**400 W servo motor with holding brake and absolute position feedback**

**Who needs it**
- Builders of small automation: vertical slides, pick-and-place arms, packing heads.
- The axis must not drop when power fails, and must not need homing afterwards.

**Must mate with**
- Servo 60 mount: 60 mm square flange, pilot 50 h7 x 3, four 5.5 holes on a 70 circle. M5 cap screws are tightened from behind.
- Clamp coupling: plain shaft 14 h6, 30 long.
- Our drive: 200 V three-phase, 3 A continuous, 10 A peak; 5 V serial feedback; standby battery.
- Separate plug-in power and feedback cables.

**Performance**
- 400 W at 3,000 rpm, continuous, at 40 °C on a metal plate.
- Three times rated torque in bursts; 5,000 rpm top speed.
- Shaft load 220 N radial at 25 mm from the flange, 65 N axial either way, for 15,000 hours without service.
- With power off, holds rated torque with at most 2° of play.
- Brake supply 24 V ±10 %, at most 0.3 A.
- Angle error under 3 arc minutes; turns are counted with power off.

**Size and mass**
- At most 155 mm behind the flange face.
- No side stands more than 45 mm from the shaft axis, measured square to the flange's edges, plugs excluded.
- At most 2.1 kg.

**Environment and safety**
- IP65 with plugs fitted, except at the shaft.
- Reinforced insulation between phases and 24 V (IEC 60664-1); earth connects first.

**Volume and cost**
- 20,000 a year.
- Factory cost €70.

**Shop and suppliers**
- A motor works with machining, presses, welding, winding and electronics assembly; suppliers cover mouldings, forgings, all common castings, extrusions, springs, sintered parts, tube work, plating, glass and standard parts.

## Design

## What the axis asks of the motor

400 W at 3,000 rpm is 400 / 314 = 1.27 N m, so bursts need 3.8 N m. I size the shaft for 245 N radial and 74 N axial, a little over a tenth above the brief, and the rotor for 6,000 rpm.

The bearings' centres lie 4.5 and 110.5 mm behind the flange face. With the load 25 mm in front, the front bearing carries 245 x 135.5 / 106 = 313 N and the rear one 68 N. Bending in the 14 mm shaft at its shoulder is 32 x 245 x 24 / (π x 14³) = 22 MPa. Even trebled for the notch that is 66, against about 250 that C45 endures in rotating bending, so the 14 mm that the coupling fixes is strong enough.

## Fitting motor, brake and encoder into 155 mm

From the front: flange, stator, a ring with the power port, brake, rear plate, encoder. The body ends at 138.5 mm.

| Choice | Taken | Alternative | Why it loses |
|---|---|---|---|
| Stator iron | 12 separate teeth | one-piece ring | finished coil sides are up to 4.1 thick; the slot mouth is 3.3 |
| Wire | flat, 1.04 x 0.53 | round | at 55 % fill, about 0.42 mm² instead of 0.55: a third more copper loss |
| Poles | 14 | 10 | flux per tooth rises 1.4 times; a 3.8 tooth becomes 5.3 and takes coil room |
| Housings | extruded | die cast | 1° of draft over 50.5 mm takes 0.9 from an outer wall that is 1.4 in the hollow corners |
| Brake | two friction faces | one face | 0.35 x 127 N x 19.75 mm = 0.88 N m, under 1.27 |
| Encoder | built on our shaft | bought unit with own bearings, about 40 long | 116 + 40 = 156 mm, and dearer |
| Ports | low rectangular sockets | threaded round receptacles | about 20 above the 30 mm half-width passes 45 |

The cost aim decides the frame too. One extrusion serves both housings, and the four complex frame parts are cast close to shape instead of milled from solid. Aluminium also keeps the mass down: the two housings in steel would add 0.28 kg, and the end parts would then pass 2.1 kg.

## A 57 mm bore inside a 60 mm square

The M5 screws need hollow corners. A sharp hollow at 19.5 mm would lie 27.6 from the axis, inside the bore's radius of 28.5. A 5.5 radius leaves 1.36 of wall and gives an 8.5 screw head 0.9 of clearance.

Four M3 x 110 screws clamp the body from the rear plate into the flange. At 400 MPa each gives 2 kN. Heating by 85 K, to a frame limit of 105 °C, adds up to 11e-6 x 85 x 205,000 = 192 MPa in the shank and 218 in the thread: about 620 in all, or 3.1 kN, just under the 640 yield of class 8.8. Tightened a tenth too hard, a screw would reach 658, so class 10.9 must be specified.

## Torque from 2.8 A

Each coil has 47 turns, and four coils in series make a phase. At 2.8 A the wire carries 5.1 A/mm². A phase has 188 turns of about 96 mm, or 0.57 Ω cold and 0.75 Ω hot; copper loss is 3 x 2.8² x 0.75 = 18 W.

The rotor has two rows of fourteen magnets, turned 2.14° from each other against cogging. Their crowns are 30.1 across in a 31 bore. A 0.15 glass wrap leaves 0.30 of running clearance.

I estimate 1.33 N m at 2.8 A, less 0.06 of drag and iron loss. That only equals the rating, and the estimate leaves out the joints between teeth. Before release the current must rise towards the drive's 3 A, or the stack must grow.

The ring of teeth is 57.09 across and is shrunk and bonded into the housing. At 105 °C aluminium outgrows steel by 57 x 11e-6 x 85 = 0.05, so a nominal 0.04 of the fit remains, or 0.005 at the loosest limits. Potting carries coil heat into the teeth, which pass it to the housing.

## Holding a load with no power

Six springs of 21.8 N press an armature on a double-lined disc. Worn to a 0.28 gap they still give 127 N: 2 x 0.35 x 127 x 0.01975 = 1.76 N m. The disc slides on a square hub, so it can float free when released.

The stroke is set at only 0.20 to 0.22, because the coil's pull falls quickly with the gap. Spacers ground in matched sets fix it. The coil has 109 Ω and takes 0.22 A. I estimate at least 148 N of pull across 0.28, hot and at 21.6 V.

## Knowing the angle after a power cut

A reflective sensor reads a glass disc. Its hub leaves 0.02 a side, too coarse for 3 arc minutes, so the tracks are centred to 0.005 as the shaft turns. Even at 9 mm radius that is 1.9 arc minutes. A ring magnet and two latches count turns on the battery.

## How 20,000 a year are made

| Pieces | Material | Process and what it asks |
|---|---|---|
| Flange, lead-out ring, rear plate, cover | aluminium A380 | die cast; draft, and 0.5 stock on turned fits |
| Two housings | aluminium 6063-T6 | extruded, sawn, bored; one section |
| Teeth, rotor cores | electrical steel M270-35A | stamped, interlocked, ground; constant outline |
| Stator and brake coils | copper | wound on single teeth and on a bobbin |
| Insulators, bobbin | PPS-GF40 | injection moulded; thin even walls |
| Sockets, lead guard | PBT-GF30 V0 | injection moulded; pins moulded into the sockets |
| Shaft | steel C45 | turned, hardened, ground |
| Brake hub, brake disc | steel C45 | hub from square bar, disc from round; turned, broached |
| Magnets | NdFeB | pressed, sintered, ground |
| Field cup | mild steel S235 | forged with its coil well, machined |
| Armature, fixed plate | steel DC01 | blanked, ground flat |
| Slinger; spacers | stainless 304 | blanked; sawn from tube and ground |
| Linings | bakelite-bonded friction compound | hot pressed |
| Code hub; code disc | aluminium 6061-T6; soda-lime glass | turned; cut, bore ground |
| Tie screws; pins | steel 23MnB4; brass C260 | cold headed |
| Cover gasket; socket gasket | NBR | die cut; moulded |
| Brake springs; potting; magnet wrap; label | spring steel; epoxy; glass tape; polyester | coiled; poured; wound; die cut |

Bought: sealed 6202 and 6000 bearings, circlips, wave and lock washers, key, ring magnet, O-rings and small screws. The boards are FR4, etched and reflowed.

## Closing the motor round its magnets

1. Wind the teeth, join them into a ring, solder the connection board and pot.
2. Drop the stator into the hot housing; add the lead-out ring, earth lead and lead guard.
3. Build and balance the rotor. Fit it with its bearing in the flange, then guide it into the stator.
4. Fit the brake hub. Build the brake and screw it to the rear plate.
5. Feed the brake so that its disc floats, slide the rear end on, and tighten the tie screws.
6. Fit and centre the code disc; add board, gasket and cover.

## Check against the brief

| Target | Verdict |
|---|---|
| Servo 60 mount, shaft, M5 access | met: 60 square, pilot 50 h7 x 3, 5.5 holes on 70; 14 h6 x 30; 0.9 round the heads |
| 400 W continuous at 40 °C | to be tested; torque has no margin, estimated rise 55 K |
| 3.8 N m bursts | to be tested; estimate 4.1 at 9.3 A |
| 5,000 rpm | to be tested; 1.33 / 2.8 x 524 / √3 = 144 V between lines |
| Shaft loads, 15,000 h | to be tested; front bearing (7,650 / 400)³ million turns = 39,000 h, grease estimated at 20,000 h |
| Hold 1.27 N m | to be tested; 1.76 at a lining friction of 0.35 |
| Play under 2° | met: 0.6 at the hub + 0.35 at the armature, nominal; 1.9 with 0.015 off each flat and 0.1 off notch and spacer |
| 24 V ±10 %, 0.3 A | current met: 0.22 A, or 0.26 at 26.4 V and 0 °C; release to be tested |
| 3 arc minutes | to be tested |
| Turns counted with power off | to be tested; about 10 µA estimated |
| 155 long, 45 from axis | met: 138.5 and 38.8 |
| 2.1 kg | met: 1.82 |
| IP65 | to be tested; O-rings and gaskets are squeezed 20 % |
| Phases to 24 V | to be tested; at least 3.0 of air between pins. IEC 60664-1 asks 3.0 if the mains' star point is earthed, else 5.5 and wider pin spacing; the buyer must say which |
| Earth first | met: its pin leads by 1.5 |
| Buyer's drive, separate cables | two sockets; 2.8 and 9.3 A against 3 and 10, to be tested; serial protocol to be agreed |
| €70 | not costed; the shared extrusion, near-shape castings and built-in encoder serve it; quotes are needed |

The trade-offs are mine. The brake may need about 0.1 s to start releasing when hot, longer when worn, and the drive must wait. Its gap must be reset at 0.28; whether 0.06 of wear lasts 15,000 hours has to be worked out from the emergency stops, as has a load's drop before the brake closes. Feedback needs 4.9 V at the socket. The buyer has yet to confirm that and the drive's wait. Changing the rear bearing means aligning the encoder again.

design.py (build123d, millimetres) builds the pieces and their assembly, and ends with product, the parts list, where each made piece names the folder of its shop programs. Its other words: bodies: what moves as one, the first standing still; joins: how the copies of a body hold; joints: a tree, each at 0 in the pose drawn; after: joints that move first; flexible: thin and springy; stops: copies that meet at the end of a range; springs: their two ends; order: each copy with the way it comes from, and how far; show: about six seconds of the product at work; stands: false if it is held, hung or bolted down; mounted: what a wall, door or bench holds; along: threaded on before the wire is fixed; in_place: wound, tied or threaded where it sits; yearly: how many are made in a year; spec: the ratings, loads, sizes and flows of such a product; harnesses: wires and cables with their ends, holds and runs, cut to length; tolerances: datums, sizes and fits that matter, by piece. Part 1 of 2:

FILE: design.py
"""AC servo motor, 60 mm flange, 400 W, with a spring-applied brake and an absolute encoder."""
import math

from build123d import *

# Pieces on the shaft's axis are drawn as seen from the rear: y is up, z runs rearward.
# A name that ends in _AT is a distance behind the flange's face.

# Mounting face: servo 60
SQUARE, FLANGE_T, FLANGE_R = 60, 6, 5
PILOT_D, PILOT_H = 50, 3
MOUNT_CIRCLE, MOUNT_HOLE = 70, 5.5
SHAFT_D, SHAFT_OUT = 14, 30
RECESS_D, RECESS_AT, SLINGER_D, SLINGER_BORE, SLINGER_T = 25, -1, 20, SHAFT_D - 0.04, 1
HALF = SQUARE / 2

# Body
HOUSING_AT, RING_AT, BRAKE_HOUSING_AT, PLATE_AT, GASKET_AT, COVER_AT, END_AT = 10, 60.5, 69.5, 109.5, 114.8, 116, 138.5
HOUSING_L, RING_L, BRAKE_HOUSING_L = RING_AT - HOUSING_AT, BRAKE_HOUSING_AT - RING_AT, PLATE_AT - BRAKE_HOUSING_AT
PLATE_T, GASKET_GAP, COVER_L = GASKET_AT - PLATE_AT, COVER_AT - GASKET_AT, END_AT - COVER_AT  # the gap suits stock sheet
FLAT_W, HOLLOW_R, EDGE_R = 39, 5.5, 1.5
TIE, TIE_SEAT, TIE_POCKET_R = (26.5, 16.5), 2, 3.1
TIE_L, TIE_THREAD, TIE_SHANK, TIE_HEAD_D, TIE_HEAD_H, TIE_KEY, TIE_KEY_DEPTH = 110, 11, 2.7, 5.5, 3, 2.5, 1.6
COVER_SCREW, COVER_SEAT, COVER_POCKET_R = (15, 26), 15.5, 3.5
LABEL_L, LABEL_W, LABEL_T, LABEL_AT = 33.5, 20, 0.1, 35
DRAFT, CORE_DRAFT, PLASTIC_DRAFT = 1, 2.5, 0.5  # die castings and mouldings taper
STOCK, CHAMFER, PRESS, SLIP = 0.5, 0.3, 0.03, 0.02  # shaft end and pilot get a lead-in chamfer
BORE, PROFILE_BORE, SPIGOT_L = 57, 55, 3.5
REGISTER_D, REGISTER_L = 56.4, 3.9  # the stator housing's bore behind the stator's stop, and the ring's spigot in it
SEAL_CORD, SEAL_Z, SEAL_W, SEAL_ROOT = 1, 1.2, 1.3, BORE - 1.6  # O-ring grooves in the spigots
RING_BORE, RING_WAIST, RING_MOUTH = 53, 4.5, 54.7
EARTH_AT, EARTH_R, EARTH_ANGLE, LUG_T, LOCK_T = 68.7, 22.7, -10, 0.8, 0.8
STOP_D, GASKET_T, COVER_WALL = 5, 1.5, 2.5  # four stops limit the gasket's squeeze
GATE_ROOM = 0.6  # for the stub of a moulding's gate
PITCH = {2: 0.4, 3: 0.5}  # ISO metric coarse
CLEAR = {2: 2.4, 3: 3.4}
POST_THREAD, PAD_THREAD, CUP_THREAD, SPACER_THREAD, TAIL_THREAD = 6, 3.5, 8, 4, 6  # depths of blind threads

# Bearings (ISO 15: bore, inner ring, outer ring's inside, outside, width)
FRONT_BEARING, REAR_BEARING = (15, 21.4, 22, 35, 11), (10, 15.1, 15.7, 26, 8)
FRONT_BEARING_AT, REAR_BEARING_AT, FRONT_HUB_AT = RECESS_AT, 106.5, HOUSING_AT + SPIGOT_L
BEARING_FIT, SEAT_RELIEF_D = 0.005, 30.5  # k5 journals; the front seat's floor touches the outer ring only
CLIP_AT, CLIP_GROOVE, CLIP_SLOT = FRONT_BEARING_AT + FRONT_BEARING[4], 37, 1.6  # DIN 472
WAVE_AT, WAVE_H, TAIL_HOLE = REAR_BEARING_AT + REAR_BEARING[4], 1.4, 15

# Stator: 12 teeth, each wound alone; four coils a phase, in star
STACK_AT, STACK_L, STATOR_BORE, SHRINK = 18.9, 37.5, 31, 0.09
MIDDLE_AT = STACK_AT + STACK_L / 2
TEETH, TOOTH_W, SHOE_R, YOKE_R, SLOT_MOUTH, DOVETAIL_R = 12, 3.8, STATOR_BORE / 2 + 0.6, 26.6, 3.4, 0.4
SLOT_COAT, SADDLE_H, RIM_H, RIM_W, RIM_T = 0.2, 0.8, 5.1, 8, 0.8  # the insulators cover the ends of the slots' epoxy coat
INNER_RIM_H, BOARD_REST_W = 3.3, 2  # the inner wall is lower, but for a post that carries the connection board
RATED_AMPS, WIRE, ENAMEL, LAYERS = 2.8, (1.04, 0.53), 0.05, (9, 9, 9, 8, 6, 4, 2)  # flat wire; the turns in each layer
COIL_IN, COIL_OUT, COIL_BUILD, COIL_GAP = SHOE_R + SLOT_COAT, YOKE_R - SLOT_COAT, len(LAYERS) * (WIRE[1] + ENAMEL), 0.2
EYE_W, EYE_L = TOOTH_W + 2 * SLOT_COAT, STACK_L + 2 * SADDLE_H
STAR_AT, STAR_D, STAR_BORE, STAR_T, STAR_FLAT = STACK_AT + STACK_L + RIM_H, 51, 24, 0.8, 21  # the connection board; its flat clears the power port
TAIL_R = (COIL_IN + WIRE[0] / 2) / math.cos(math.pi / 2 / TEETH)  # a coil's ends rise along the insulator's inner wall
PHASE_R, TAIL_DRILL, PHASE_DRILL, PHASE_LEAD_D = 23.6, 1.3, 1, 1.2
RESIN_D, RESIN_COVER, RESIN_EDGE, RESIN_BORE = 2 * (COIL_OUT + RIM_T), 1, 0.6, 20.2  # the board is potted with the coils
RESIN_AT, GUARD_WALL, PHASE_RUN_AT = STAR_AT + STAR_T + RESIN_COVER, 1, 65
STEP = 360 / TEETH
WINDING = {"U": [(6, -1), (5, 1), (11, -1), (12, 1)],  # tooth and sense of each coil, from the lead to the star point
           "V": [(7, -1), (8, 1), (13, 1), (14, -1)],
           "W": [(9, 1), (10, -1), (15, -1), (16, 1)]}

# Rotor: fourteen poles give 0.47 N m an ampere; two rows, offset by half a period of the cogging, overhang the stator
POLES, ROW_L, CORE_D, CORE_BORE = 14, 19.5, 24, 16
SKEW, ROTOR_AT = 180 / math.lcm(TEETH, POLES), MIDDLE_AT - ROW_L
MAGNET_D, MAGNET_GAP, BOND, WRAP_T = 30.1, 0.3, 0.05, 0.15
COLLAR_D, WAIST_D, NECK_D, TAIL_D, TAIL_AT, CENTRE_D = 19, 15, 11.9, 8, 122.5, 4.2
CENTRE_DEPTH = CENTRE_D / 2 / math.tan(math.radians(30))

# Brake: 6 springs x 21.8 N on two faces hold 1.8 N m; hot and at 21.6 V the coil lifts them over 0.28
BRAKE_D, BRAKE_CIRCLE_R, CUP_D, CUP_L, CUP_BORE = 56, 24.4, BORE - 0.1, 23.7, 13  # the brake housing's bore centres the cup
POLE_D, WELL_D, WELL_DEPTH = 23.4, 44, 19.7
BOBBIN_L, BOBBIN_WALL, BARREL_D, BRAKE_COIL_D, POT_LEVEL = 19.4, 0.9, POLE_D + 2, WELL_D - 0.5, 0.2
BRAKE_TURNS, BRAKE_WIRE, BRAKE_VOLTS, BRAKE_OHMS = 2508, 0.236, 24, 109  # 38 layers of 66
STROKE, ARMATURE_T, DISC_T, LINING_T, FIXED_T = 0.2, 3.4, 1.2, 1, 2  # spacers in matched sets give a stroke of 0.20 to 0.22
DISC_D, DISC_BOSS_D, DISC_BOSS_L, LINING_BORE, FIXED_BORE, ARMATURE_BORE = 43, 29, 4.8, 36, 30.5, 13.5
SPACER_D, SPACER_BORE, SPACER_L, NOTCH_W = 4, 2.2, STROKE + ARMATURE_T + DISC_T + 2 * LINING_T, 4.15
SPACER_ANGLE, LEAD_ANGLE, LEAD_SLOT_W, LEAD_SLOT_DEPTH = 90, 150, 5, 9
LEAD_R, LEAD_D, LEAD_PITCH = 25, 0.9, 1.6
SPRING_R, SPRING_D, SPRING_WIRE, SPRING_FREE, SPRING_HOLE, SPRING_DEPTH = 25.2, 4, 0.7, 14.4, 4.3, 11
HUB_AT, HUB_L, HUB_BORE, HUB_FLATS, HUB_CORNERS, HUB_NOSE = 68.5, 8.5, 12, 18.6, 24, 1.5
HUB_CLIP_AT, HUB_CLIP_GROOVE, HUB_CLIP_SLOT = HUB_AT + HUB_L, 11.5, 1.1  # DIN 471
DISC_FLATS, DISC_CORNER_R = HUB_FLATS + 0.08, 1.5  # 0.6 degrees of backlash
KEY_W, KEY_L, KEY_SUNK, KEY_PROUD = 4, 8, 2.5, 1.8  # DIN 6885
CUP_AT = PLATE_AT - SPIGOT_L - CUP_L
ARMATURE_AT, FIXED_AT = CUP_AT - STROKE - ARMATURE_T, CUP_AT - SPACER_L - FIXED_T
DISC_AT = FIXED_AT + FIXED_T + LINING_T

# Encoder
CODE_HUB_AT, CODE_HUB_D, CODE_AT, CODE_D, CODE_BORE, CODE_T = 118.5, 18, 123, 28, 13, 1
CODE_PILOT_D, CODE_PILOT_H = CODE_BORE - 0.04, 0.5
TURN_MAGNET = 12, 6, 2  # outside, bore, thickness
BOARD_AT, BOARD_D, BOARD_T, BOARD_BORE, POST_R, POST_D, POST_ANGLE = 126.5, 45, 1.6, 7, 18.3, 6, 45

SLOT_L, SLOT_W, SLOT_AT, PLUG_SCREW_AT, EARTH_PIN_X = 16.3, 4.5, 65.75, 58.7, -5.75
POWER_FLOOR, POWER_PITCH, POWER_NECK, BARRIER_T, BRAKE_PIN = 24, 2.7, 3.5, 0.8, (6.3, 0.9)
SLOT_Z, LEDGE, LEDGE_W = SLOT_AT - RING_AT, POWER_FLOOR - 1, 0.5
PORT_X, PORT_AT, PAD_L, PAD_W, PAD_R, PAD_TOP = -8.5, 128.6, 20.2, 17.2, 3, 32.3
SOCKET_L, SOCKET_W, SOCKET_H, SOCKET_BASE = 17.5, 13.5, 6.5, 1.1
SOCKET_X, SOCKET_Y, SOCKET_NOTCH_R = 6.7, 4.75, 1.85
CAVITY_L, CAVITY_W, CAVITY_FLOOR, SIGNAL_PITCH = 13.7, 4.2, 1, 1.9
NECK_L, NECK_W, SEAT_L, SEAT_W, SEAT_DEPTH = 12.8, 3.2, 15.6, 6, 1.2
PINS, PIN_D, PIN_SEAT_D, PIN_OUT, PIN_GRIP, PIN_TAIL, PIN_LEAD = 6, 0.85, 1, 3, 2.5, 6.5, 1.5
POWER_ROW = [(EARTH_PIN_X + k * POWER_PITCH, 0) for k in range(4)]  # earth, U, V, W
POWER_ROW += [(BRAKE_PIN[0], s * BRAKE_PIN[1]) for s in (-1, 1)]  # 24 V: 3.2 of air and 6 of creepage from W (IEC 60664-1, reinforced)
SIGNAL_ROW = [((k - (PINS - 1) / 2) * SIGNAL_PITCH, 0) for k in range(PINS)]


# ---- Shared features

def polar(r, angle):
    return r * math.cos(math.radians(angle)), r * math.sin(math.radians(angle))


def circle_of(r, count, start=0):
    return [polar(r, start + 360 * k / count) for k in range(count)]


def four_of(x, y):
    return [(x, y), (-y, x), (-x, -y), (y, -x)]


def turned(profile):
    """A solid of revolution from corners (r, z), or (r, z, fillet)."""
    with BuildPart() as part:
        with BuildSketch(Plane.XZ) as section:
            Polygon(*[p[:2] for p in profile], align=None)
            for r, z, radius in (p for p in profile if len(p) == 3):
                fillet(section.vertices().sort_by_distance((r, z))[0], radius)
        revolve(axis=Axis.Z)
    return part.part


def closed(profile, r=0):
    """The solid between an open profile and the radius r."""
    return turned([(r, profile[0][1]), *profile, (r, profile[-1][1])])


def tube(outside, inside, length, z=0):
    return closed([(outside / 2, z), (outside / 2, z + length)], inside / 2)


def drafted(sketch, amount, angle):
    """The faces of a sketch, extruded with walls that lean inward."""
    plane = sketch.workplanes[0] if amount > 0 else -sketch.workplanes[0]
    with BuildPart() as part:
        for face in sketch.sketch.faces():
            prism = extrude(face, abs(amount), dir=plane.z_dir, mode=Mode.PRIVATE).solid()
            add(prism.draft(prism.faces().filter_by(plane, reverse=True), plane, angle))
    return part.part


def tapped(d, depth, spare=2):
    """The room of a blind thread, with its tap drill some spare pitches deeper, from z = 0 downward."""
    core = (d - PITCH[d]) / 2
    return closed([(d / 2, 0), (d / 2, -depth), (core, -depth), (core, -depth - spare * PITCH[d])])


def body_outline():
    with BuildSketch() as outline:
        Rectangle(SQUARE, FLAT_W)
        Rectangle(FLAT_W, SQUARE)
        fillet(outline.vertices().sort_by_distance((0, 0))[4:], EDGE_R)
        fillet(outline.vertices().sort_by_distance((0, 0))[:4], HOLLOW_R)
    return outline.sketch


def head_pockets(screw, r, top, floor):
    """Four pockets round screw heads, open to the corners."""
    with BuildSketch(Plane.XY.offset(floor)) as pockets:
        with PolarLocations(0, 4), Locations((screw[0] - r, screw[1] - r)):
            RectangleRounded(4 * r, 4 * r, r, align=Align.MIN)
    return drafted(pockets, top - floor, -2 * DRAFT)


def cover_inside():
    with BuildSketch() as inside:
        corners = [(HALF - COVER_WALL, 11.3), (21.3, 11.3), (21, 17), (9.5, 22), (9.5, HALF - COVER_WALL)]
        Polygon(*[four_of(*corner)[k] for k in range(4) for corner in corners], align=None)
        fillet(inside.vertices(), 2.5)
    return inside.sketch


def body_blank(end):
    """The body's outline as cast, from the parting face to z = end."""
    with BuildSketch(Plane.XY.offset(-STOCK)) as outline:
        add(body_outline())
    return drafted(outline, end + STOCK, DRAFT)


def spigot_blank(seam, way, d=BORE, length=SPIGOT_L):
    return closed([(d / 2 + STOCK, seam), (d / 2 + STOCK - 0.2, seam + way * (length + STOCK))])


def spigot(seam, way, d=BORE, length=SPIGOT_L):
    """The turned outline of a spigot, from its end to the seam."""
    return journal(d - SLIP, seam + way * length, seam)


def seal_z(seam, way):
    return seam + way * (SEAL_Z + SEAL_W / 2)


def spigot_cut(seam, way, d=BORE, length=SPIGOT_L, seal=True):
    """What the lathe takes off round a cast spigot."""
    end = seam + way * length
    with BuildPart() as cut:
        add(closed([(0, end + way), (0, end), *spigot(seam, way, d, length)], SQUARE))
        if seal:
            add(tube(SQUARE, SEAL_ROOT, SEAL_W, seal_z(seam, way) - SEAL_W / 2))
    return cut.part


def seat(d, mouth, floor):
    """The outline of a bore with a chamfered mouth."""
    return [(d / 2 + CHAMFER, mouth), (d / 2, mouth + math.copysign(CHAMFER, floor - mouth)), (d / 2, floor)]


def journal(d, end, shoulder, edge=CHAMFER):
    """The outline of a shaft step with a chamfered end."""
    return [(d / 2 - edge, end), (d / 2, end + math.copysign(edge, shoulder - end)), (d / 2, shoulder)]


# ---- Frame

FRONT_SEAT = [*seat(FRONT_BEARING[3], FRONT_HUB_AT, FRONT_BEARING_AT), (SEAT_RELIEF_D / 2, FRONT_BEARING_AT),
              (SEAT_RELIEF_D / 2 - 0.5, FRONT_BEARING_AT - 0.2), (RECESS_D / 2, FRONT_BEARING_AT - 0.2), (RECESS_D / 2, -PILOT_H - 1)]
STATOR_SEAT = [*seat(BORE, 0, STACK_AT + STACK_L - HOUSING_AT), (REGISTER_D / 2, STACK_AT + STACK_L - HOUSING_AT), (REGISTER_D / 2, HOUSING_L)]
BRAKE_SEAT = seat(BORE, 0, BRAKE_HOUSING_L)
RING_RELIEF = [(RING_MOUTH / 2, -REGISTER_L), (RING_MOUTH / 2, STAR_AT + 0.5 - RING_AT)]  # clears the potting
REAR_FLOOR = WAVE_AT + WAVE_H - PLATE_AT
REAR_SEAT = seat(REAR_BEARING[3], -SPIGOT_L, REAR_FLOOR)


def flange_casting():
    with BuildPart() as casting:
        with BuildSketch(Plane.XY.offset(-STOCK)) as square:
            RectangleRounded(SQUARE, SQUARE, FLANGE_R)
        add([drafted(square, FLANGE_T + STOCK, DRAFT), body_blank(HOUSING_AT + STOCK), spigot_blank(HOUSING_AT, 1)])
        front, back = -PILOT_H - STOCK, FRONT_HUB_AT + STOCK
        add(closed([(PILOT_D / 2 + 0.3, front), (PILOT_D / 2 + STOCK, 0), (22, back)]))  # pilot and bearing hub
        add(turned([(20.3, back), (21, 4, 1.5), (25.5, 4, 1.5), (26.2, back)]), mode=Mode.SUBTRACT)  # cored pocket
        add(closed([(RECESS_D / 2 - 0.3, front), (RECESS_D / 2 - STOCK, RECESS_AT + STOCK), (16.7, RECESS_AT + STOCK, 0.8), (17.2, back)]),
            mode=Mode.SUBTRACT)  # cored recess and seat
    return casting.part


def make_front_flange():
    with BuildPart() as flange:
        add(flange_casting())
        add(spigot_cut(HOUSING_AT, 1), mode=Mode.SUBTRACT)
        add(closed(journal(PILOT_D, -PILOT_H, 0), SQUARE), mode=Mode.SUBTRACT)
        split(bisect_by=Plane.XY.offset(-PILOT_H), keep=Keep.TOP)
        add(closed(FRONT_SEAT), mode=Mode.SUBTRACT)
        add(tube(CLIP_GROOVE, 0, CLIP_SLOT, CLIP_AT), mode=Mode.SUBTRACT)
        with PolarLocations(MOUNT_CIRCLE / 2, 4, 45):
            Hole(MOUNT_HOLE / 2)
        with Locations(four_of(*TIE)):
            Hole(3 / 2)  # M3
    return flange.part


def housing(bore):
    r, length = bore[-1]
    with BuildPart() as part:
        with BuildSketch():
            add(body_outline())
            with Locations(four_of(*TIE)):
                Circle(CLEAR[3] / 2, mode=Mode.SUBTRACT)
        extrude(amount=length)
        add(closed([*bore[:-1], (r, length - CHAMFER), (r + CHAMFER, length)]), mode=Mode.SUBTRACT)
    return part.part


def make_stator_housing():
    with BuildPart() as part:
        add(housing(STATOR_SEAT))
        with Locations(top_plane(0, HALF, PLUG_SCREW_AT - HOUSING_AT)), GridLocations(SLOT_L, 0, 2, 1):
            Hole(2 / 2, HALF / 2)  # M2 for the power plug, through 3 of wall; the ring's bonded spigot shuts the holes
    return part.part


def make_brake_housing():
    return housing(BRAKE_SEAT)


def top_plane(x, up, z):
    return Plane((x, up, z), x_dir=(1, 0, 0), z_dir=(0, 1, 0))


def power_slot():
    with BuildPart() as room:
        for length, floor in ((SLOT_L, LEDGE), (SLOT_L - 2 * LEDGE_W, LEDGE - 1.5)):
            with BuildSketch(top_plane(0, HALF, SLOT_Z)) as mouth:
                RectangleRounded(length, SLOT_W, 0.4)  # cast corners
            add(drafted(mouth, floor - HALF, DRAFT))
    return room.part


def ring_casting():
    with BuildPart() as casting:
        add([body_blank(RING_L + STOCK), spigot_blank(0, -1, REGISTER_D, REGISTER_L), spigot_blank(RING_L, 1)])
        add(closed([(RING_BORE / 2 + 0.3, -REGISTER_L - STOCK), (RING_BORE / 2, RING_WAIST),
                    (RING_BORE / 2 + 0.2, RING_L + SPIGOT_L + STOCK)]), mode=Mode.SUBTRACT)
        with BuildSketch(Plane.XY.offset(RING_WAIST)) as port_boss, Locations((0, LEDGE - 1.2)):
            RectangleRounded(SLOT_L + 4, 6.5, 1.5, align=(Align.CENTER, Align.MIN))
        add([drafted(port_boss, end - RING_WAIST, CORE_DRAFT) for end in (SLOT_Z - SLOT_W / 2 - 1.2, RING_L)])
        with BuildSketch(Plane.XY.offset(RING_WAIST)) as earth_boss, PolarLocations(EARTH_R + 1.5, 1, EARTH_ANGLE):
            RectangleRounded(9.4, 6.4, 2.5)
        add([drafted(earth_boss, height, CORE_DRAFT) for height in (-0.8, EARTH_AT - RING_AT - RING_WAIST)])
        add(power_slot(), mode=Mode.SUBTRACT)
    return casting.part


def make_lead_out_ring():
    with BuildPart() as ring:
        add(ring_casting())
        add([spigot_cut(0, -1, REGISTER_D, REGISTER_L, seal=False), spigot_cut(RING_L, 1), closed(RING_RELIEF)], mode=Mode.SUBTRACT)
        with Locations(four_of(*TIE)):
            Hole(CLEAR[3] / 2)
        with Locations(polar(EARTH_R, EARTH_ANGLE)):
            Hole(3 / 2)  # M3
    return ring.part


def plate_casting():
    front = -SPIGOT_L - STOCK
    with BuildPart() as casting:
        add(body_blank(PLATE_T))
        add(head_pockets(TIE, TIE_POCKET_R, PLATE_T, TIE_SEAT), mode=Mode.SUBTRACT)
        add(spigot_blank(0, -1))
        add(closed([(15.5, PLATE_T), (14.5, REAR_FLOOR + 1.9, 1)]))  # back of the bearing hub
        with BuildSketch(Plane.XY.offset(front)) as pocket:
            Circle(26)
            Circle(16, mode=Mode.SUBTRACT)
            with PolarLocations(BRAKE_CIRCLE_R, 4):
                Rectangle(20, 7, mode=Mode.SUBTRACT)  # ribs that carry the brake
            fillet(pocket.vertices(), 2)
        add(drafted(pocket, PLATE_T - 3 - front, CORE_DRAFT), mode=Mode.SUBTRACT)
        add(closed([(12.7, front), (12.3, REAR_FLOOR - STOCK, 0.8), (10.2, REAR_FLOOR - STOCK), (9.5, REAR_FLOOR + 0.3)]), mode=Mode.SUBTRACT)
        with PolarLocations(POST_R, 3, POST_ANGLE):
            add(closed([(POST_D / 2 + 0.4, PLATE_T), (POST_D / 2, BOARD_AT - PLATE_AT + STOCK)]))
        with Locations(four_of(*COVER_SCREW)):
            add(closed([(STOP_D / 2, PLATE_T), (STOP_D / 2 - 0.1, PLATE_T + GASKET_GAP)]))
    return casting.part


def make_rear_plate():
    with BuildPart() as plate:
        add(plate_casting())
        add([spigot_cut(0, -1), closed(REAR_SEAT)], mode=Mode.SUBTRACT)
        split(bisect_by=Plane.XY.offset(BOARD_AT - PLATE_AT), keep=Keep.BOTTOM)
        Hole(TAIL_HOLE / 2)
        with Locations(four_of(*TIE) + circle_of(BRAKE_CIRCLE_R, 4)):
            Hole(CLEAR[3] / 2)
        with Locations(four_of(*COVER_SCREW)):
            Hole(3 / 2)  # M3
        with Locations((0, 0, BOARD_AT - PLATE_AT)), PolarLocations(POST_R, 3, POST_ANGLE):
            add(tapped(3, POST_THREAD), mode=Mode.SUBTRACT)
    return plate.part


def cover_room():
    with BuildPart() as room:
        with BuildSketch(Plane.XY.offset(-STOCK)) as mouth:
            add(cover_inside())
        add(drafted(mouth, COVER_L - 2 + STOCK, 2 * DRAFT))
        fillet(room.faces().sort_by(Axis.Z)[-1].edges(), 1)
    return room.part


PAD = top_plane(PORT_X, PAD_TOP, PORT_AT - COVER_AT)


def port_window():
    with BuildPart() as room:
        with BuildSketch(PAD) as gasket_seat:
            RectangleRounded(SEAT_L, SEAT_W, 2)
        with BuildSketch(PAD) as window:
            RectangleRounded(NECK_L + 0.5, NECK_W + 0.5, 1)
        add([drafted(gasket_seat, -SEAT_DEPTH, CORE_DRAFT), drafted(window, -12.5, CORE_DRAFT)])
    return room.part


def cover_casting():
    with BuildPart() as casting:
        add(body_blank(COVER_L))
        add(head_pockets(COVER_SCREW, COVER_POCKET_R, COVER_L, COVER_SEAT), mode=Mode.SUBTRACT)
        with BuildSketch(PAD) as pad:
            RectangleRounded(PAD_L, PAD_W, PAD_R)
        add(drafted(pad, -3.5, -DRAFT))
        add([cover_room(), port_window()], mode=Mode.SUBTRACT)
    return casting.part


def make_encoder_cover():
    with BuildPart() as cover:
        add(cover_casting())
        split(bisect_by=Plane.XY, keep=Keep.TOP)
        with Locations(four_of(*COVER_SCREW)):
            Hole(CLEAR[3] / 2)
        with Locations(PAD), GridLocations(2 * SOCKET_X, 2 * SOCKET_Y, 2, 2):
            add(tapped(2, PAD_THREAD), mode=Mode.SUBTRACT)
    return cover.part


def make_cover_gasket():
    with BuildPart() as gasket:
        with BuildSketch():
            add(body_outline())
            add(cover_inside(), mode=Mode.SUBTRACT)
            with Locations(four_of(*COVER_SCREW)):
                Circle(STOP_D / 2 + 0.1, mode=Mode.SUBTRACT)
        extrude(amount=GASKET_T)
    return gasket.part


def tie_outline(*thread):
    tip = (TIE_SHANK / 2 - CHAMFER, -TIE_L), (TIE_SHANK / 2, CHAMFER - TIE_L)
    head = journal(TIE_HEAD_D, TIE_HEAD_H, 0)[::-1]
    return [*tip, *thread, (TIE_SHANK / 2, -0.2), (TIE_SHANK / 2 + 0.2, 0), *head]


def make_tie_screw():
    with BuildPart() as screw:
        add(closed(tie_outline((3 / 2, 0.5 - TIE_L), (3 / 2, TIE_THREAD - TIE_L), (TIE_SHANK / 2, TIE_THREAD - TIE_L))))  # rolled M3
        with BuildSketch(Plane.XY.offset(TIE_HEAD_H)):
            RegularPolygon(TIE_KEY / 2, 6, major_radius=False)
        extrude(amount=-TIE_KEY_DEPTH, mode=Mode.SUBTRACT)
    return screw.part


def make_label():
    with BuildPart() as label:
        with BuildSketch():
            RectangleRounded(LABEL_L, LABEL_W, 0.5)  # die-cut corners
        extrude(amount=LABEL_T)
    return label.part


# ---- Ports: z is up

def make_power_socket():
    length, width, phases = SLOT_L - 0.3, SLOT_W - 0.3, POWER_ROW[1:4]
    with BuildPart() as socket:
        with BuildSketch() as head:
            RectangleRounded(length, width, 0.4)
        with BuildSketch() as neck:
            RectangleRounded(length - 2 * LEDGE_W - 0.1, width, 0.4)
        with BuildSketch() as shroud:
            with Locations((-length / 2, 0)):
                RectangleRounded(length / 2 + BRAKE_PIN[0] - 1.3, width, 0.4, align=(Align.MIN, Align.CENTER))
        with BuildSketch(Plane.XY.offset(PIN_LEAD)) as wells, Locations(phases):
            RectangleRounded(POWER_PITCH - BARRIER_T, width - 2 * BARRIER_T, 0.4)
        with BuildSketch(Plane.XY.offset(-POWER_NECK)) as fins, Locations(POWER_ROW[:4]), Locations((POWER_PITCH / 2, 0)):
            Rectangle(BARRIER_T, width - 0.6)  # between the solder joints
        add([drafted(head, LEDGE - POWER_FLOOR, DRAFT), drafted(neck, -POWER_NECK, DRAFT), drafted(shroud, PIN_LEAD, PLASTIC_DRAFT),
             drafted(fins, POWER_NECK - PIN_TAIL, PLASTIC_DRAFT)])
        add([drafted(wells, -PIN_LEAD, PLASTIC_DRAFT), *pins(POWER_PLACES)], mode=Mode.SUBTRACT)
    return socket.part


def make_encoder_socket():
    with BuildPart() as socket:
        with BuildSketch():
            Rectangle(SOCKET_L, SOCKET_W)
        extrude(amount=SOCKET_H, taper=PLASTIC_DRAFT)
        top = Plane.XY.offset(SOCKET_H)
        with BuildSketch(top) as steps:
            with PolarLocations(0, 2), Locations((SOCKET_X - SOCKET_NOTCH_R, SOCKET_NOTCH_R - SOCKET_Y)):
                RectangleRounded(8, 8, SOCKET_NOTCH_R, align=(Align.MIN, Align.MAX))  # room for the screw heads
            with Locations((-3.4, -3.5)):
                Rectangle(11, 5, align=(Align.MIN, Align.MAX))  # step in the front wall
        with BuildSketch(top) as cavity:
            Rectangle(CAVITY_L, CAVITY_W)
        with BuildSketch(top) as keyway:
            Rectangle(8.2, 4.9, align=(Align.CENTER, Align.MIN))  # the plug's key
        for sketch, floor in ((steps, SOCKET_BASE), (cavity, CAVITY_FLOOR), (keyway, 2)):
            add(drafted(sketch, floor - SOCKET_H, PLASTIC_DRAFT), mode=Mode.SUBTRACT)
        with BuildSketch() as neck:
            RectangleRounded(NECK_L, NECK_W, 0.8)
        add(drafted(neck, CAVITY_FLOOR - PIN_GRIP, DRAFT))
        with GridLocations(2 * SOCKET_X, 2 * SOCKET_Y, 2, 2):
            add(closed([(CLEAR[2] / 2 - 0.05, 0), (CLEAR[2] / 2 + 0.05, SOCKET_H)]), mode=Mode.SUBTRACT)
        with Locations(SIGNAL_ROW):
            Hole(PIN_SEAT_D / 2)
    return socket.part


def make_socket_gasket():
    with BuildPart() as gasket:
        with BuildSketch():
            RectangleRounded(SEAT_L - 0.3, SEAT_W - 0.3, 1.9)
            offset(amount=-0.8, mode=Mode.SUBTRACT)
        extrude(amount=GASKET_T / 2, both=True)
    return gasket.part


POWER_PLACES, SIGNAL_PLACES = [Pos(*p) for p in POWER_ROW], [Pos(*p, CAVITY_FLOOR) for p in SIGNAL_ROW]


def pin_outline(lead=0):
    r, seat_r, tip = PIN_D / 2, PIN_SEAT_D / 2, lead + PIN_OUT
    return [(r - 0.15, -PIN_TAIL), (r, 0.3 - PIN_TAIL), (r, -PIN_GRIP - 0.2), (seat_r, -PIN_GRIP),
            (seat_r, lead), (r, lead + 0.2), (r, tip - 0.3), (r - 0.15, tip)]


def make_contact_pin():
    return closed(pin_outline())


def make_leading_pin():
    """Pin 1, earth or 0 V, stands higher and mates first."""
    return closed(pin_outline(PIN_LEAD))


def pins(places):
    return [places[0] * make_leading_pin(), *(place * make_contact_pin() for place in places[1:])]


def guard_outlines():
    """Outside and inside, each from the foot to the rim."""
    r, wall = RESIN_BORE / 2 - 0.1, GUARD_WALL
    floor, rim = HUB_AT - 0.8 - RESIN_AT, FIXED_AT - 0.7 - RESIN_AT
    floor_r, rim_r = HUB_CORNERS / 2 + 1.6, DISC_BOSS_D / 2 + 1.2
    return ([(r - 0.05, -2), (r, 0), (r + wall, 0), (r + wall + 0.1, floor - wall, 0.4), (floor_r + 0.6, floor - wall), (rim_r + wall, rim)],
            [(r - wall, -2), (r - wall + 0.05, wall), (r, wall, 0.4), (r + 0.1, floor), (floor_r, floor, 0.4), (rim_r, rim)])


def make_lead_guard():
    """Sits in the potting and reaches to the brake, so that no lead can touch shaft or hub"""
    outside, inside = guard_outlines()
    return turned(outside + inside[::-1])


# ---- Stator

def wedge(inner, outer, gap=0, count=TEETH):
    """The corners of one share of a many-sided ring, less a gap to its neighbours."""
    side = [(r, r * math.tan(math.pi / count) - gap / 2) for r in (inner, outer)]
    return [*[(r, -w) for r, w in side], *side[::-1]]


def shoe(back_r):
    with BuildSketch() as outline:
        Polygon(*wedge(STATOR_BORE / 2 - 1, back_r, SLOT_MOUTH), align=None)
        Circle(STATOR_BORE / 2, mode=Mode.SUBTRACT)
    return outline.sketch


def make_stator_tooth(outside=BORE + SHRINK):
    joint = Pos((YOKE_R + BORE / 2) / 2, 0.6 * DOVETAIL_R)
    with BuildPart() as tooth:
        with BuildSketch() as sheet:
            Polygon(*wedge(SHOE_R, HALF), align=None)
            Circle(outside / 2, mode=Mode.INTERSECT)
            Circle(YOKE_R, mode=Mode.SUBTRACT)
            with Locations(Rot(0, 0, STEP / 2) * joint):
                Circle(DOVETAIL_R - SLIP / 2)  # a round dovetail locks each tooth to the next
            with Locations(Rot(0, 0, -STEP / 2) * joint):
                Circle(DOVETAIL_R, mode=Mode.SUBTRACT)
            with Locations(((SHOE_R + YOKE_R) / 2, 0)):
                Rectangle(YOKE_R - SHOE_R + 1, TOOTH_W)
            add(shoe(SHOE_R))
            fillet(sheet.vertices().filter_by(lambda v: v.X < COIL_IN and abs(v.Y) > EYE_W / 2), 0.3)  # tips of the shoe
            fillet(sheet.vertices().sort_by_distance(polar(joint.position.X, -STEP / 2))[:2], 0.1)  # lips of the groove
        extrude(amount=STACK_L)
    return tooth.part


def tooth_eye():
    """A tooth with its coat and saddles, about its middle."""
    with BuildPart() as eye:
        with BuildSketch(Plane.YZ.offset(SHOE_R)):
            RectangleRounded(EYE_W, EYE_L, SADDLE_H)
        extrude(amount=YOKE_R - SHOE_R)
    return eye.part


def board_rest():
    with BuildSketch() as post:
        add(shoe(COIL_IN))
        Rectangle(BORE, BOARD_REST_W, mode=Mode.INTERSECT)
    return post.sketch


def make_tooth_insulator():
    with BuildPart() as insulator:
        with BuildSketch() as walls:
            Circle(RESIN_D / 2)
            Circle(COIL_OUT, mode=Mode.SUBTRACT)
            Rectangle(HALF, RIM_W, align=(Align.MIN, Align.CENTER), mode=Mode.INTERSECT)
            add(board_rest())
        with BuildSketch() as inner_wall:
            add(shoe(COIL_IN))
        add([drafted(walls, RIM_H, PLASTIC_DRAFT), drafted(inner_wall, INNER_RIM_H, PLASTIC_DRAFT)])
        with Locations((0, 0, -STACK_L / 2)):
            add(tooth_eye())
        split(bisect_by=Plane.XY, keep=Keep.TOP)
    return insulator.part


def make_stator_coil():
    """The outer layers are shorter, so that the coil tapers with its slot."""
    foot = wedge(COIL_IN, COIL_OUT, COIL_GAP)[-1][1] - EYE_W / 2
    with BuildPart() as coil:
        with BuildSketch(Plane.YZ.offset(COIL_IN)):
            RectangleRounded(EYE_W + 2 * COIL_BUILD, EYE_L + 2 * COIL_BUILD, SADDLE_H + COIL_BUILD)
        extrude(amount=COIL_OUT - COIL_IN)
        with BuildSketch(Plane.YZ.offset(COIL_IN), mode=Mode.PRIVATE) as narrow_end:
            RectangleRounded(EYE_W + 2 * foot, EYE_L + 2 * foot, SADDLE_H + foot)
        add(drafted(narrow_end, YOKE_R - COIL_IN, -STEP / 2), mode=Mode.INTERSECT)
        Cylinder(COIL_OUT, 2 * STACK_L, mode=Mode.INTERSECT)
        add(tooth_eye(), mode=Mode.SUBTRACT)
        with BuildSketch(Plane.XY.offset(STACK_L / 2 + RIM_H + STAR_T + 0.3)):
            with Locations(polar(TAIL_R, -STEP / 4), polar(TAIL_R, STEP / 4)):
                Rectangle(*WIRE)  # start and finish
        extrude(amount=-RIM_H)
    return coil.part


def star_outline(margin=0):
    with BuildSketch() as outline:
        Circle(STAR_D / 2 + margin)
        split(bisect_by=Plane.ZX.offset(STAR_FLAT + margin), keep=Keep.BOTTOM)
    return outline.sketch


def make_encapsulation():
    with BuildPart() as resin:
        with BuildSketch():
            Circle(COIL_OUT)
            Circle(STATOR_BORE / 2, mode=Mode.SUBTRACT)
            with PolarLocations(0, TEETH):
                add(board_rest(), mode=Mode.SUBTRACT)
        extrude(amount=STACK_L / 2 + RIM_H, both=True)
        with BuildSketch(), PolarLocations(0, TEETH):
            add(shoe(COIL_IN))
        extrude(amount=STACK_L / 2 + INNER_RIM_H, both=True, mode=Mode.SUBTRACT)
        with BuildSketch(Plane.XY.offset(STACK_L / 2), Plane.XY.offset(-STACK_L / 2 - RIM_H)):
            Circle(RESIN_D / 2)  # jackets round the coil ends
            Circle(COIL_OUT, mode=Mode.SUBTRACT)
            with PolarLocations(COIL_OUT, TEETH):
                Rectangle(4 * RIM_T, RIM_W + 2 * GATE_ROOM, mode=Mode.SUBTRACT)  # an insulator's outer wall, with its gate stub
        extrude(amount=RIM_H)
        board = Plane.XY.offset(STAR_AT - MIDDLE_AT)
        with BuildSketch(board):
            add(star_outline(RESIN_EDGE))
            Circle(RESIN_BORE / 2, mode=Mode.SUBTRACT)
        extrude(amount=STAR_T + RESIN_COVER)
        with BuildSketch(board):
            add(star_outline())
            Circle(STAR_BORE / 2, mode=Mode.SUBTRACT)
        extrude(amount=STAR_T, mode=Mode.SUBTRACT)
        with Locations(board):
            add(tube(STATOR_BORE, RESIN_BORE, -RESIN_COVER))
            with Locations([polar(PHASE_R, angle) for angle in PHASE_ANGLES]):
                add(tube(PHASE_LEAD_D, 0, STAR_T + RESIN_COVER), mode=Mode.SUBTRACT)
        for room in (tooth_eye(), make_stator_coil()):
            with PolarLocations(0, TEETH):
                add(room, mode=Mode.SUBTRACT)
    return resin.part


def coil_ends(tooth, sense):
    """The angles at which the current enters and leaves a coil."""
    return (tooth - sense / 4) * STEP, (tooth + sense / 4) * STEP


PHASE_ANGLES = [coil_ends(*coils[0])[0] for coils in WINDING.values()]


def make_connection_board():
    with BuildPart() as board:
        with BuildSketch():
            add(star_outline())
        extrude(amount=STAR_T)
        Hole(STAR_BORE / 2)
        with PolarLocations(TAIL_R, 2 * TEETH, STEP / 4):
            Hole(TAIL_DRILL / 2)
        with Locations([polar(PHASE_R, angle) for angle in PHASE_ANGLES]):
            Hole(PHASE_DRILL / 2)
    return board.part


# ---- Rotor

# Steps of the shaft from each end to its collar: diameter, end, shoulder
FRONT_STEPS = [(SHAFT_D, -SHAFT_OUT, FRONT_BEARING_AT), (FRONT_BEARING[0] + BEARING_FIT, FRONT_BEARING_AT, CLIP_AT)]
REAR_STEPS = [(TAIL_D - SLIP, TAIL_AT, WAVE_AT), (REAR_BEARING[0] + BEARING_FIT, WAVE_AT, REAR_BEARING_AT),
              (NECK_D, REAR_BEARING_AT, HUB_CLIP_AT + 3.5, 0.1), (HUB_BORE - SLIP, HUB_CLIP_AT + 2.5, HUB_AT),
              (WAIST_D, HUB_AT, MIDDLE_AT + ROW_L + 1), (CORE_BORE + PRESS, MIDDLE_AT + ROW_L + 1, ROTOR_AT)]


def shaft_outline(steps):
    outline = []
    for step in steps:
        corners = journal(*step)
        outline += corners[1:] if outline and corners[0][0] < outline[-1][0] else corners  # a low step is one cone
    return outline


def make_shaft():
    with BuildPart() as shaft:
        add(closed([*shaft_outline(FRONT_STEPS), (COLLAR_D / 2, CLIP_AT), (COLLAR_D / 2, ROTOR_AT), *shaft_outline(REAR_STEPS)[::-1]]))
        add(tube(WAIST_D, HUB_CLIP_GROOVE, HUB_CLIP_SLOT, HUB_CLIP_AT), mode=Mode.SUBTRACT)
        with BuildSketch(top_plane(0, HUB_BORE / 2 - KEY_SUNK, HUB_AT + HUB_L / 2)):
            SlotOverall(KEY_L, KEY_W, rotation=90)
        extrude(amount=KEY_W, mode=Mode.SUBTRACT)
        with Locations((0, 0, TAIL_AT)):
            add([tapped(3, TAIL_THREAD), turned([(0, 0), (CENTRE_D / 2, 0), (0, -CENTRE_DEPTH)])], mode=Mode.SUBTRACT)
    return shaft.part


def make_slinger():
    return tube(SLINGER_D, SLINGER_BORE, SLINGER_T)


def make_rotor_core(bore=CORE_BORE):
    with BuildPart() as core:
        with BuildSketch():
            RegularPolygon(CORE_D / 2, POLES, major_radius=False, rotation=180 / POLES)  # a flat for each magnet
            Circle(bore / 2, mode=Mode.SUBTRACT)
        extrude(amount=ROW_L)
    return core.part


def make_magnet(stock=0):
    with BuildPart() as magnet:
        with BuildSketch():
            Polygon(*wedge(CORE_D / 2 + BOND - stock, HALF, MAGNET_GAP, POLES), align=None)
            Circle(MAGNET_D / 2 + stock, mode=Mode.INTERSECT)
        extrude(amount=ROW_L)
    return magnet.part


def make_magnet_wrap():
    return tube(MAGNET_D + 2 * WRAP_T, MAGNET_D, 2 * ROW_L)


# ---- Brake

def lead_slot():
    with BuildPart() as slot:
        with PolarLocations(BRAKE_CIRCLE_R + 1, 1, LEAD_ANGLE):
            Box(2 * (BRAKE_CIRCLE_R + 1) - BRAKE_COIL_D + 0.4, LEAD_SLOT_W, 2 * LEAD_SLOT_DEPTH)
    return slot.part


def make_field_cup():
    with BuildPart() as cup:
        add(closed(journal(CUP_D, CUP_L, 0), CUP_BORE / 2))
        add([tube(WELL_D, POLE_D, WELL_DEPTH), lead_slot()], mode=Mode.SUBTRACT)
        with PolarLocations(SPRING_R, 6):
            Hole(SPRING_HOLE / 2, SPRING_DEPTH)
        with PolarLocations(BRAKE_CIRCLE_R, 3, SPACER_ANGLE):
            add(tapped(2, SPACER_THREAD), rotation=(180, 0, 0), mode=Mode.SUBTRACT)
        with Locations((0, 0, CUP_L)), PolarLocations(BRAKE_CIRCLE_R, 4):
            add(tapped(3, CUP_THREAD), mode=Mode.SUBTRACT)
    return cup.part


COIL_ROOM = [(WELL_D / 2, BOBBIN_WALL - 0.1), (BARREL_D / 2, BOBBIN_WALL, BOBBIN_WALL / 2),
             (BARREL_D / 2, BOBBIN_L - BOBBIN_WALL, BOBBIN_WALL / 2), (WELL_D / 2, BOBBIN_L - BOBBIN_WALL + 0.1)]


def make_bobbin():
    with BuildPart() as bobbin:
        mouth, edge, root = POLE_D / 2 + 0.2, 1.5 * BOBBIN_WALL, BARREL_D / 2 + BOBBIN_WALL
        add(closed([(mouth, 0, edge), (mouth - 0.1, BOBBIN_L / 2), (mouth, BOBBIN_L, edge)], BRAKE_COIL_D / 2))
        add(turned(COIL_ROOM), mode=Mode.SUBTRACT)
        with BuildSketch():
            Polygon((root, -0.6), (WELL_D / 2, -1), (WELL_D / 2, 1), (root, 0.6), align=None)  # leads the taped start wire out past the layers
        extrude(amount=BOBBIN_WALL, mode=Mode.SUBTRACT)
        with Locations((0, -BRAKE_COIL_D / 2)):
            Box(BARREL_D, 2 * GATE_ROOM, 2 * BOBBIN_L, mode=Mode.SUBTRACT)  # flat for the gate
    return bobbin.part


def coil_tails():
    """The coil's ends, soldered to their leads and sleeved before they are potted."""
    depth = LEAD_SLOT_DEPTH - 2
    with BuildPart() as ends:
        with Locations((LEAD_R, 0, depth)), GridLocations(0, LEAD_PITCH, 1, 2):
            add(tube(LEAD_D, 0, POT_LEVEL - WELL_DEPTH + BOBBIN_L - depth))
            with Locations((LEAD_D, 0)):
                Cylinder(LEAD_D / 2 + 0.1, 6, rotation=(0, 90, 0), align=(Align.CENTER, Align.CENTER, Align.MAX))
    return ends.part


def make_brake_coil():
    with BuildPart() as coil:
        add(turned(COIL_ROOM))
        add(tube(BRAKE_COIL_D, 0, BOBBIN_L), mode=Mode.INTERSECT)
        add(coil_tails())
    return coil.part


def make_brake_potting():
    with BuildPart() as resin:
        add([tube(WELL_D, POLE_D, WELL_DEPTH), lead_slot()])
        add(tube(BRAKE_D, 0, WELL_DEPTH, POT_LEVEL), mode=Mode.INTERSECT)
        with Locations(Location((0, 0, WELL_DEPTH - BOBBIN_L), LEAD_ANGLE)):
            add([tube(BRAKE_COIL_D, 0, BOBBIN_L), coil_tails()], mode=Mode.SUBTRACT)
    return resin.part


def brake_plate(bore, thickness, notches):
    with BuildPart() as plate:
        with BuildSketch() as blank:
            Circle(BRAKE_D / 2)
            with PolarLocations(BRAKE_CIRCLE_R + NOTCH_W - 0.3, notches, LEAD_ANGLE):
                SlotCenterToCenter(2 * NOTCH_W, NOTCH_W, mode=Mode.SUBTRACT)
            fillet(blank.vertices().filter_by(lambda v: BRAKE_CIRCLE_R + 2 < Vector(v).length and abs(v.Y) > 1), 1.5)
            Circle(bore / 2, mode=Mode.SUBTRACT)
        extrude(amount=thickness)
    return plate.part


def make_armature():
    return brake_plate(ARMATURE_BORE, ARMATURE_T, 6)


def make_fixed_plate():
    with BuildPart() as plate:
        add(brake_plate(FIXED_BORE, FIXED_T, 3))
        with PolarLocations(BRAKE_CIRCLE_R, 3, SPACER_ANGLE):
            Hole(CLEAR[2] / 2)
    return plate.part


DISC = [(DISC_BOSS_D / 2, -DISC_BOSS_L), (DISC_BOSS_D / 2, 0), (DISC_D / 2, 0), (DISC_D / 2, DISC_T)]
HUB = [(HUB_FLATS / 2 - 0.7, HUB_L), (HUB_CORNERS / 2, HUB_L - HUB_NOSE), (HUB_CORNERS / 2, 0)]  # the cone leads it into the disc


def make_brake_disc():
    with BuildPart() as disc:
        add(closed(DISC))
        with BuildSketch():
            RectangleRounded(DISC_FLATS, DISC_FLATS, DISC_CORNER_R)
        extrude(amount=DISC_BOSS_L, both=True, mode=Mode.SUBTRACT)
    return disc.part


def make_lining():
    return tube(DISC_D, LINING_BORE, LINING_T)


def make_brake_hub():
    with BuildPart() as hub:
        add(closed(HUB))
        with BuildSketch():
            Rectangle(HUB_FLATS, HUB_FLATS)
        extrude(amount=HUB_L, mode=Mode.INTERSECT)
        add(closed(seat(HUB_BORE, 0, HUB_L)), mode=Mode.SUBTRACT)
        Box(HUB_BORE / 2 + KEY_PROUD, KEY_W, HUB_L, align=(Align.MIN, Align.CENTER, Align.MIN), mode=Mode.SUBTRACT)
    return hub.part


def make_spacer():
    return tube(SPACER_D, SPACER_BORE, SPACER_L)


def make_brake_spring():
    return tube(SPRING_D, SPRING_D - 2 * SPRING_WIRE, SPRING_DEPTH + STROKE)


# ---- Encoder

CODE_SEAT, CODE_FLOOR = CODE_AT - CODE_HUB_AT, TAIL_AT - CODE_HUB_AT
CODE_HUB = [((TURN_MAGNET[1] - 0.1) / 2, CODE_SEAT + CODE_T), ((TURN_MAGNET[1] - 0.1) / 2, CODE_SEAT + CODE_PILOT_H),
            (CODE_PILOT_D / 2, CODE_SEAT + CODE_PILOT_H), (CODE_PILOT_D / 2, CODE_SEAT), (CODE_HUB_D / 2, CODE_SEAT), (CODE_HUB_D / 2, 0)]


def make_code_hub():
    with BuildPart() as hub:
        add(closed(CODE_HUB, CLEAR[3] / 2))
        add(closed(seat(TAIL_D, 0, CODE_FLOOR)), mode=Mode.SUBTRACT)
    return hub.part


def make_code_disc():
    return tube(CODE_D, CODE_BORE, CODE_T)


def make_encoder_board():
    with BuildPart() as board:
        add(tube(BOARD_D, BOARD_BORE, BOARD_T))
        with PolarLocations(POST_R, 3, POST_ANGLE):
            Hole(3.2 / 2)
    return board.part


# ---- Bought parts

def make_screw(d, length, head_d, head_h):
    with BuildPart() as screw:
        add(closed([*journal(d, -length, 0), (head_d / 2, 0), (head_d / 2, head_h, head_h / 3)]))
        with BuildSketch(Plane.XY.offset(head_h)):
            Rectangle(d, d / 5)
            Rectangle(d / 5, d)  # cross recess
        extrude(amount=-head_h / 2, mode=Mode.SUBTRACT)
    return screw.part


def make_cap_screw(d, length, head_d, key):
    with BuildPart() as screw:
        add(closed([*journal(d, -length, 0), (head_d / 2, 0), (head_d / 2, d, d / 10)]))
        with BuildSketch(Plane.XY.offset(d)):
            RegularPolygon(key / 2, 6, major_radius=False)
        extrude(amount=-d / 2, mode=Mode.SUBTRACT)
    return screw.part


def make_inner_ring(bearing):
    return tube(bearing[1], bearing[0], bearing[4])

def make_outer_ring(bearing):
    with BuildPart() as ring:
        add(tube(bearing[3], bearing[2], bearing[4]))
        chamfer(ring.edges().filter_by(GeomType.CIRCLE).group_by(SortBy.RADIUS)[-1], CHAMFER)
    return ring.part


def make_circlip():
    with BuildPart() as clip:
        with BuildSketch():
            Circle(CLIP_GROOVE / 2)
            with Locations((0, -0.7)):
                Circle(15.8, mode=Mode.SUBTRACT)
            with Locations((-5.9, -14.4), (5.9, -14.4)):
                Circle(2.5)
                Circle(1.25, mode=Mode.SUBTRACT)
            Rectangle(6.8, CLIP_GROOVE, align=(Align.CENTER, Align.MAX), mode=Mode.SUBTRACT)
        extrude(amount=1.5)
    return clip.part


def make_hub_circlip():
    with BuildPart() as clip:
        with BuildSketch():
            with Locations((0, 0.35)):
                Circle(7.2)
            with Locations((-3.35, -6.5), (3.35, -6.5)):
                Circle(1.75)
                Circle(0.85, mode=Mode.SUBTRACT)
            Circle(HUB_CLIP_GROOVE / 2, mode=Mode.SUBTRACT)
            Rectangle(3.3, HUB_BORE, align=(Align.CENTER, Align.MAX), mode=Mode.SUBTRACT)
        extrude(amount=1)
    return clip.part


def make_wave_washer():
    sheet = 0.3
    rise = (WAVE_H - sheet) / 2
    rims = [Edge.make_spline([(*polar(d / 2, a), rise + polar(rise, 3 * a)[0]) for a in range(0, 360, 10)], periodic=True) for d in (21.4, 25.6)]
    with BuildPart() as washer:
        extrude(Face.make_surface_from_curves(*rims), amount=sheet, dir=(0, 0, 1))
    return washer.part


def make_lock_washer():
    with BuildPart() as washer:
        add(tube(6.2, 3.1, LOCK_T))
        Box(4, 0.4, 2 * LOCK_T, align=(Align.MIN, Align.CENTER, Align.CENTER), mode=Mode.SUBTRACT)
    return washer.part


def make_o_ring():
    with BuildPart() as ring:
        Torus((BORE - SEAL_CORD) / 2, SEAL_CORD / 2)
    return ring.part


def make_turn_magnet():
    return tube(*TURN_MAGNET)


def make_key():
    with BuildPart() as key:
        with BuildSketch():
            SlotOverall(KEY_L, KEY_W, rotation=90)
        extrude(amount=KEY_W)
    return key.part


# ---- Assembly

def point(behind, x=0, up=0):
    """A point of the rear view, in the product's frame."""
    return [-x, behind, HALF + up]


def around(behind, r, angle):
    return point(behind, *polar(r, angle))


def way(x, up):
    return [-x, 0, up]


def at(behind, x=0, up=0, turn=0, flip=False):
    return Plane(point(behind, x, up), x_dir=(-1, 0, 0), z_dir=(0, 1, 0)).location * Rot(180 * flip, 0, turn)


def copies(name, last, first=1):
    return [f"{name}-{n}" for n in range(first, last + 1)]


POWER_PORT, ENCODER_PORT = Location(point(SLOT_AT, 0, POWER_FLOOR)), Location(point(PORT_AT, PORT_X, PAD_TOP))

if __name__ == "__main__":
    tooth, insulator, coil, rotor_core, magnet = make_stator_tooth(), make_tooth_insulator(), make_stator_coil(), make_rotor_core(), make_magnet()
    lining, spacer, spring, pin, o_ring = make_lining(), make_spacer(), make_brake_spring(), make_contact_pin(), make_o_ring()
    tie_screw, socket_screw, spacer_screw = make_tie_screw(), make_screw(2, 4, 3.5, 1.3), make_cap_screw(2, 12, 3.8, 1.5)
    short_screw, brake_screw, cover_screw = (make_screw(3, length, 5.6, 2.4) for length in (6, 16, 20))
    rows = [(ROTOR_AT, 0), (MIDDLE_AT, SKEW)]
    assembly = Compound(children=[
        at(0) * make_front_flange(),  # Front flange-1
        at(HOUSING_AT) * make_stator_housing(),  # Stator housing-1
        at(RING_AT) * make_lead_out_ring(),  # Lead-out ring-1
        at(BRAKE_HOUSING_AT) * make_brake_housing(),  # Brake housing-1
        at(PLATE_AT) * make_rear_plate(),  # Rear plate-1
        at(GASKET_AT + (GASKET_GAP - GASKET_T) / 2) * make_cover_gasket(),  # Cover gasket-1
        at(COVER_AT) * make_encoder_cover(),  # Encoder cover-1
        Location((HALF, LABEL_AT, HALF), (0, 90, 90)) * make_label(),  # Label-1
        *[at(seal_z(*joint)) * o_ring for joint in ((HOUSING_AT, 1), (BRAKE_HOUSING_AT, 1), (PLATE_AT, -1))],  # O-ring
        *[at(PLATE_AT + TIE_SEAT, *p) * tie_screw for p in four_of(*TIE)],  # Tie screw, thread lock
        *[at(COVER_AT + COVER_SEAT, *p) * cover_screw for p in four_of(*COVER_SCREW)],  # Cover screw, thread lock
        *[at(STACK_AT, turn=k * STEP) * tooth for k in range(TEETH)],  # Stator tooth
        *[at(STACK_AT, turn=-k * STEP, flip=True) * insulator for k in range(TEETH)],  # Tooth insulator
        *[at(STACK_AT + STACK_L, turn=k * STEP) * insulator for k in range(TEETH)],  # Tooth insulator
        *[at(MIDDLE_AT, turn=k * STEP) * coil for k in range(TEETH)],  # Stator coil
        at(MIDDLE_AT) * make_encapsulation(),  # Encapsulation-1
        at(STAR_AT) * make_connection_board(),  # Connection board-1
        at(RESIN_AT) * make_lead_guard(),  # Lead guard-1
        at(EARTH_AT + LUG_T, *polar(EARTH_R, EARTH_ANGLE)) * make_lock_washer(),  # Earth lock washer-1
        at(EARTH_AT + LUG_T + LOCK_T, *polar(EARTH_R, EARTH_ANGLE)) * short_screw,  # Earth screw-1
        at(0) * make_shaft(),  # Shaft-1
        at(RECESS_AT - SLINGER_T) * make_slinger(),  # Slinger-1
        *[at(row, turn=skew) * rotor_core for row, skew in rows],  # Rotor core
        *[at(row, turn=skew + k * 360 / POLES) * magnet for row, skew in rows for k in range(POLES)],  # Magnet
        at(ROTOR_AT) * make_magnet_wrap(),  # Magnet wrap-1
        at(FRONT_BEARING_AT) * make_inner_ring(FRONT_BEARING),  # Front bearing inner-1
        at(FRONT_BEARING_AT) * make_outer_ring(FRONT_BEARING),  # Front bearing outer-1
        at(CLIP_AT) * make_circlip(),  # Circlip-1
        at(REAR_BEARING_AT) * make_inner_ring(REAR_BEARING),  # Rear bearing inner-1
        at(REAR_BEARING_AT) * make_outer_ring(REAR_BEARING),  # Rear bearing outer-1
        at(WAVE_AT) * make_wave_washer(),  # Wave washer-1
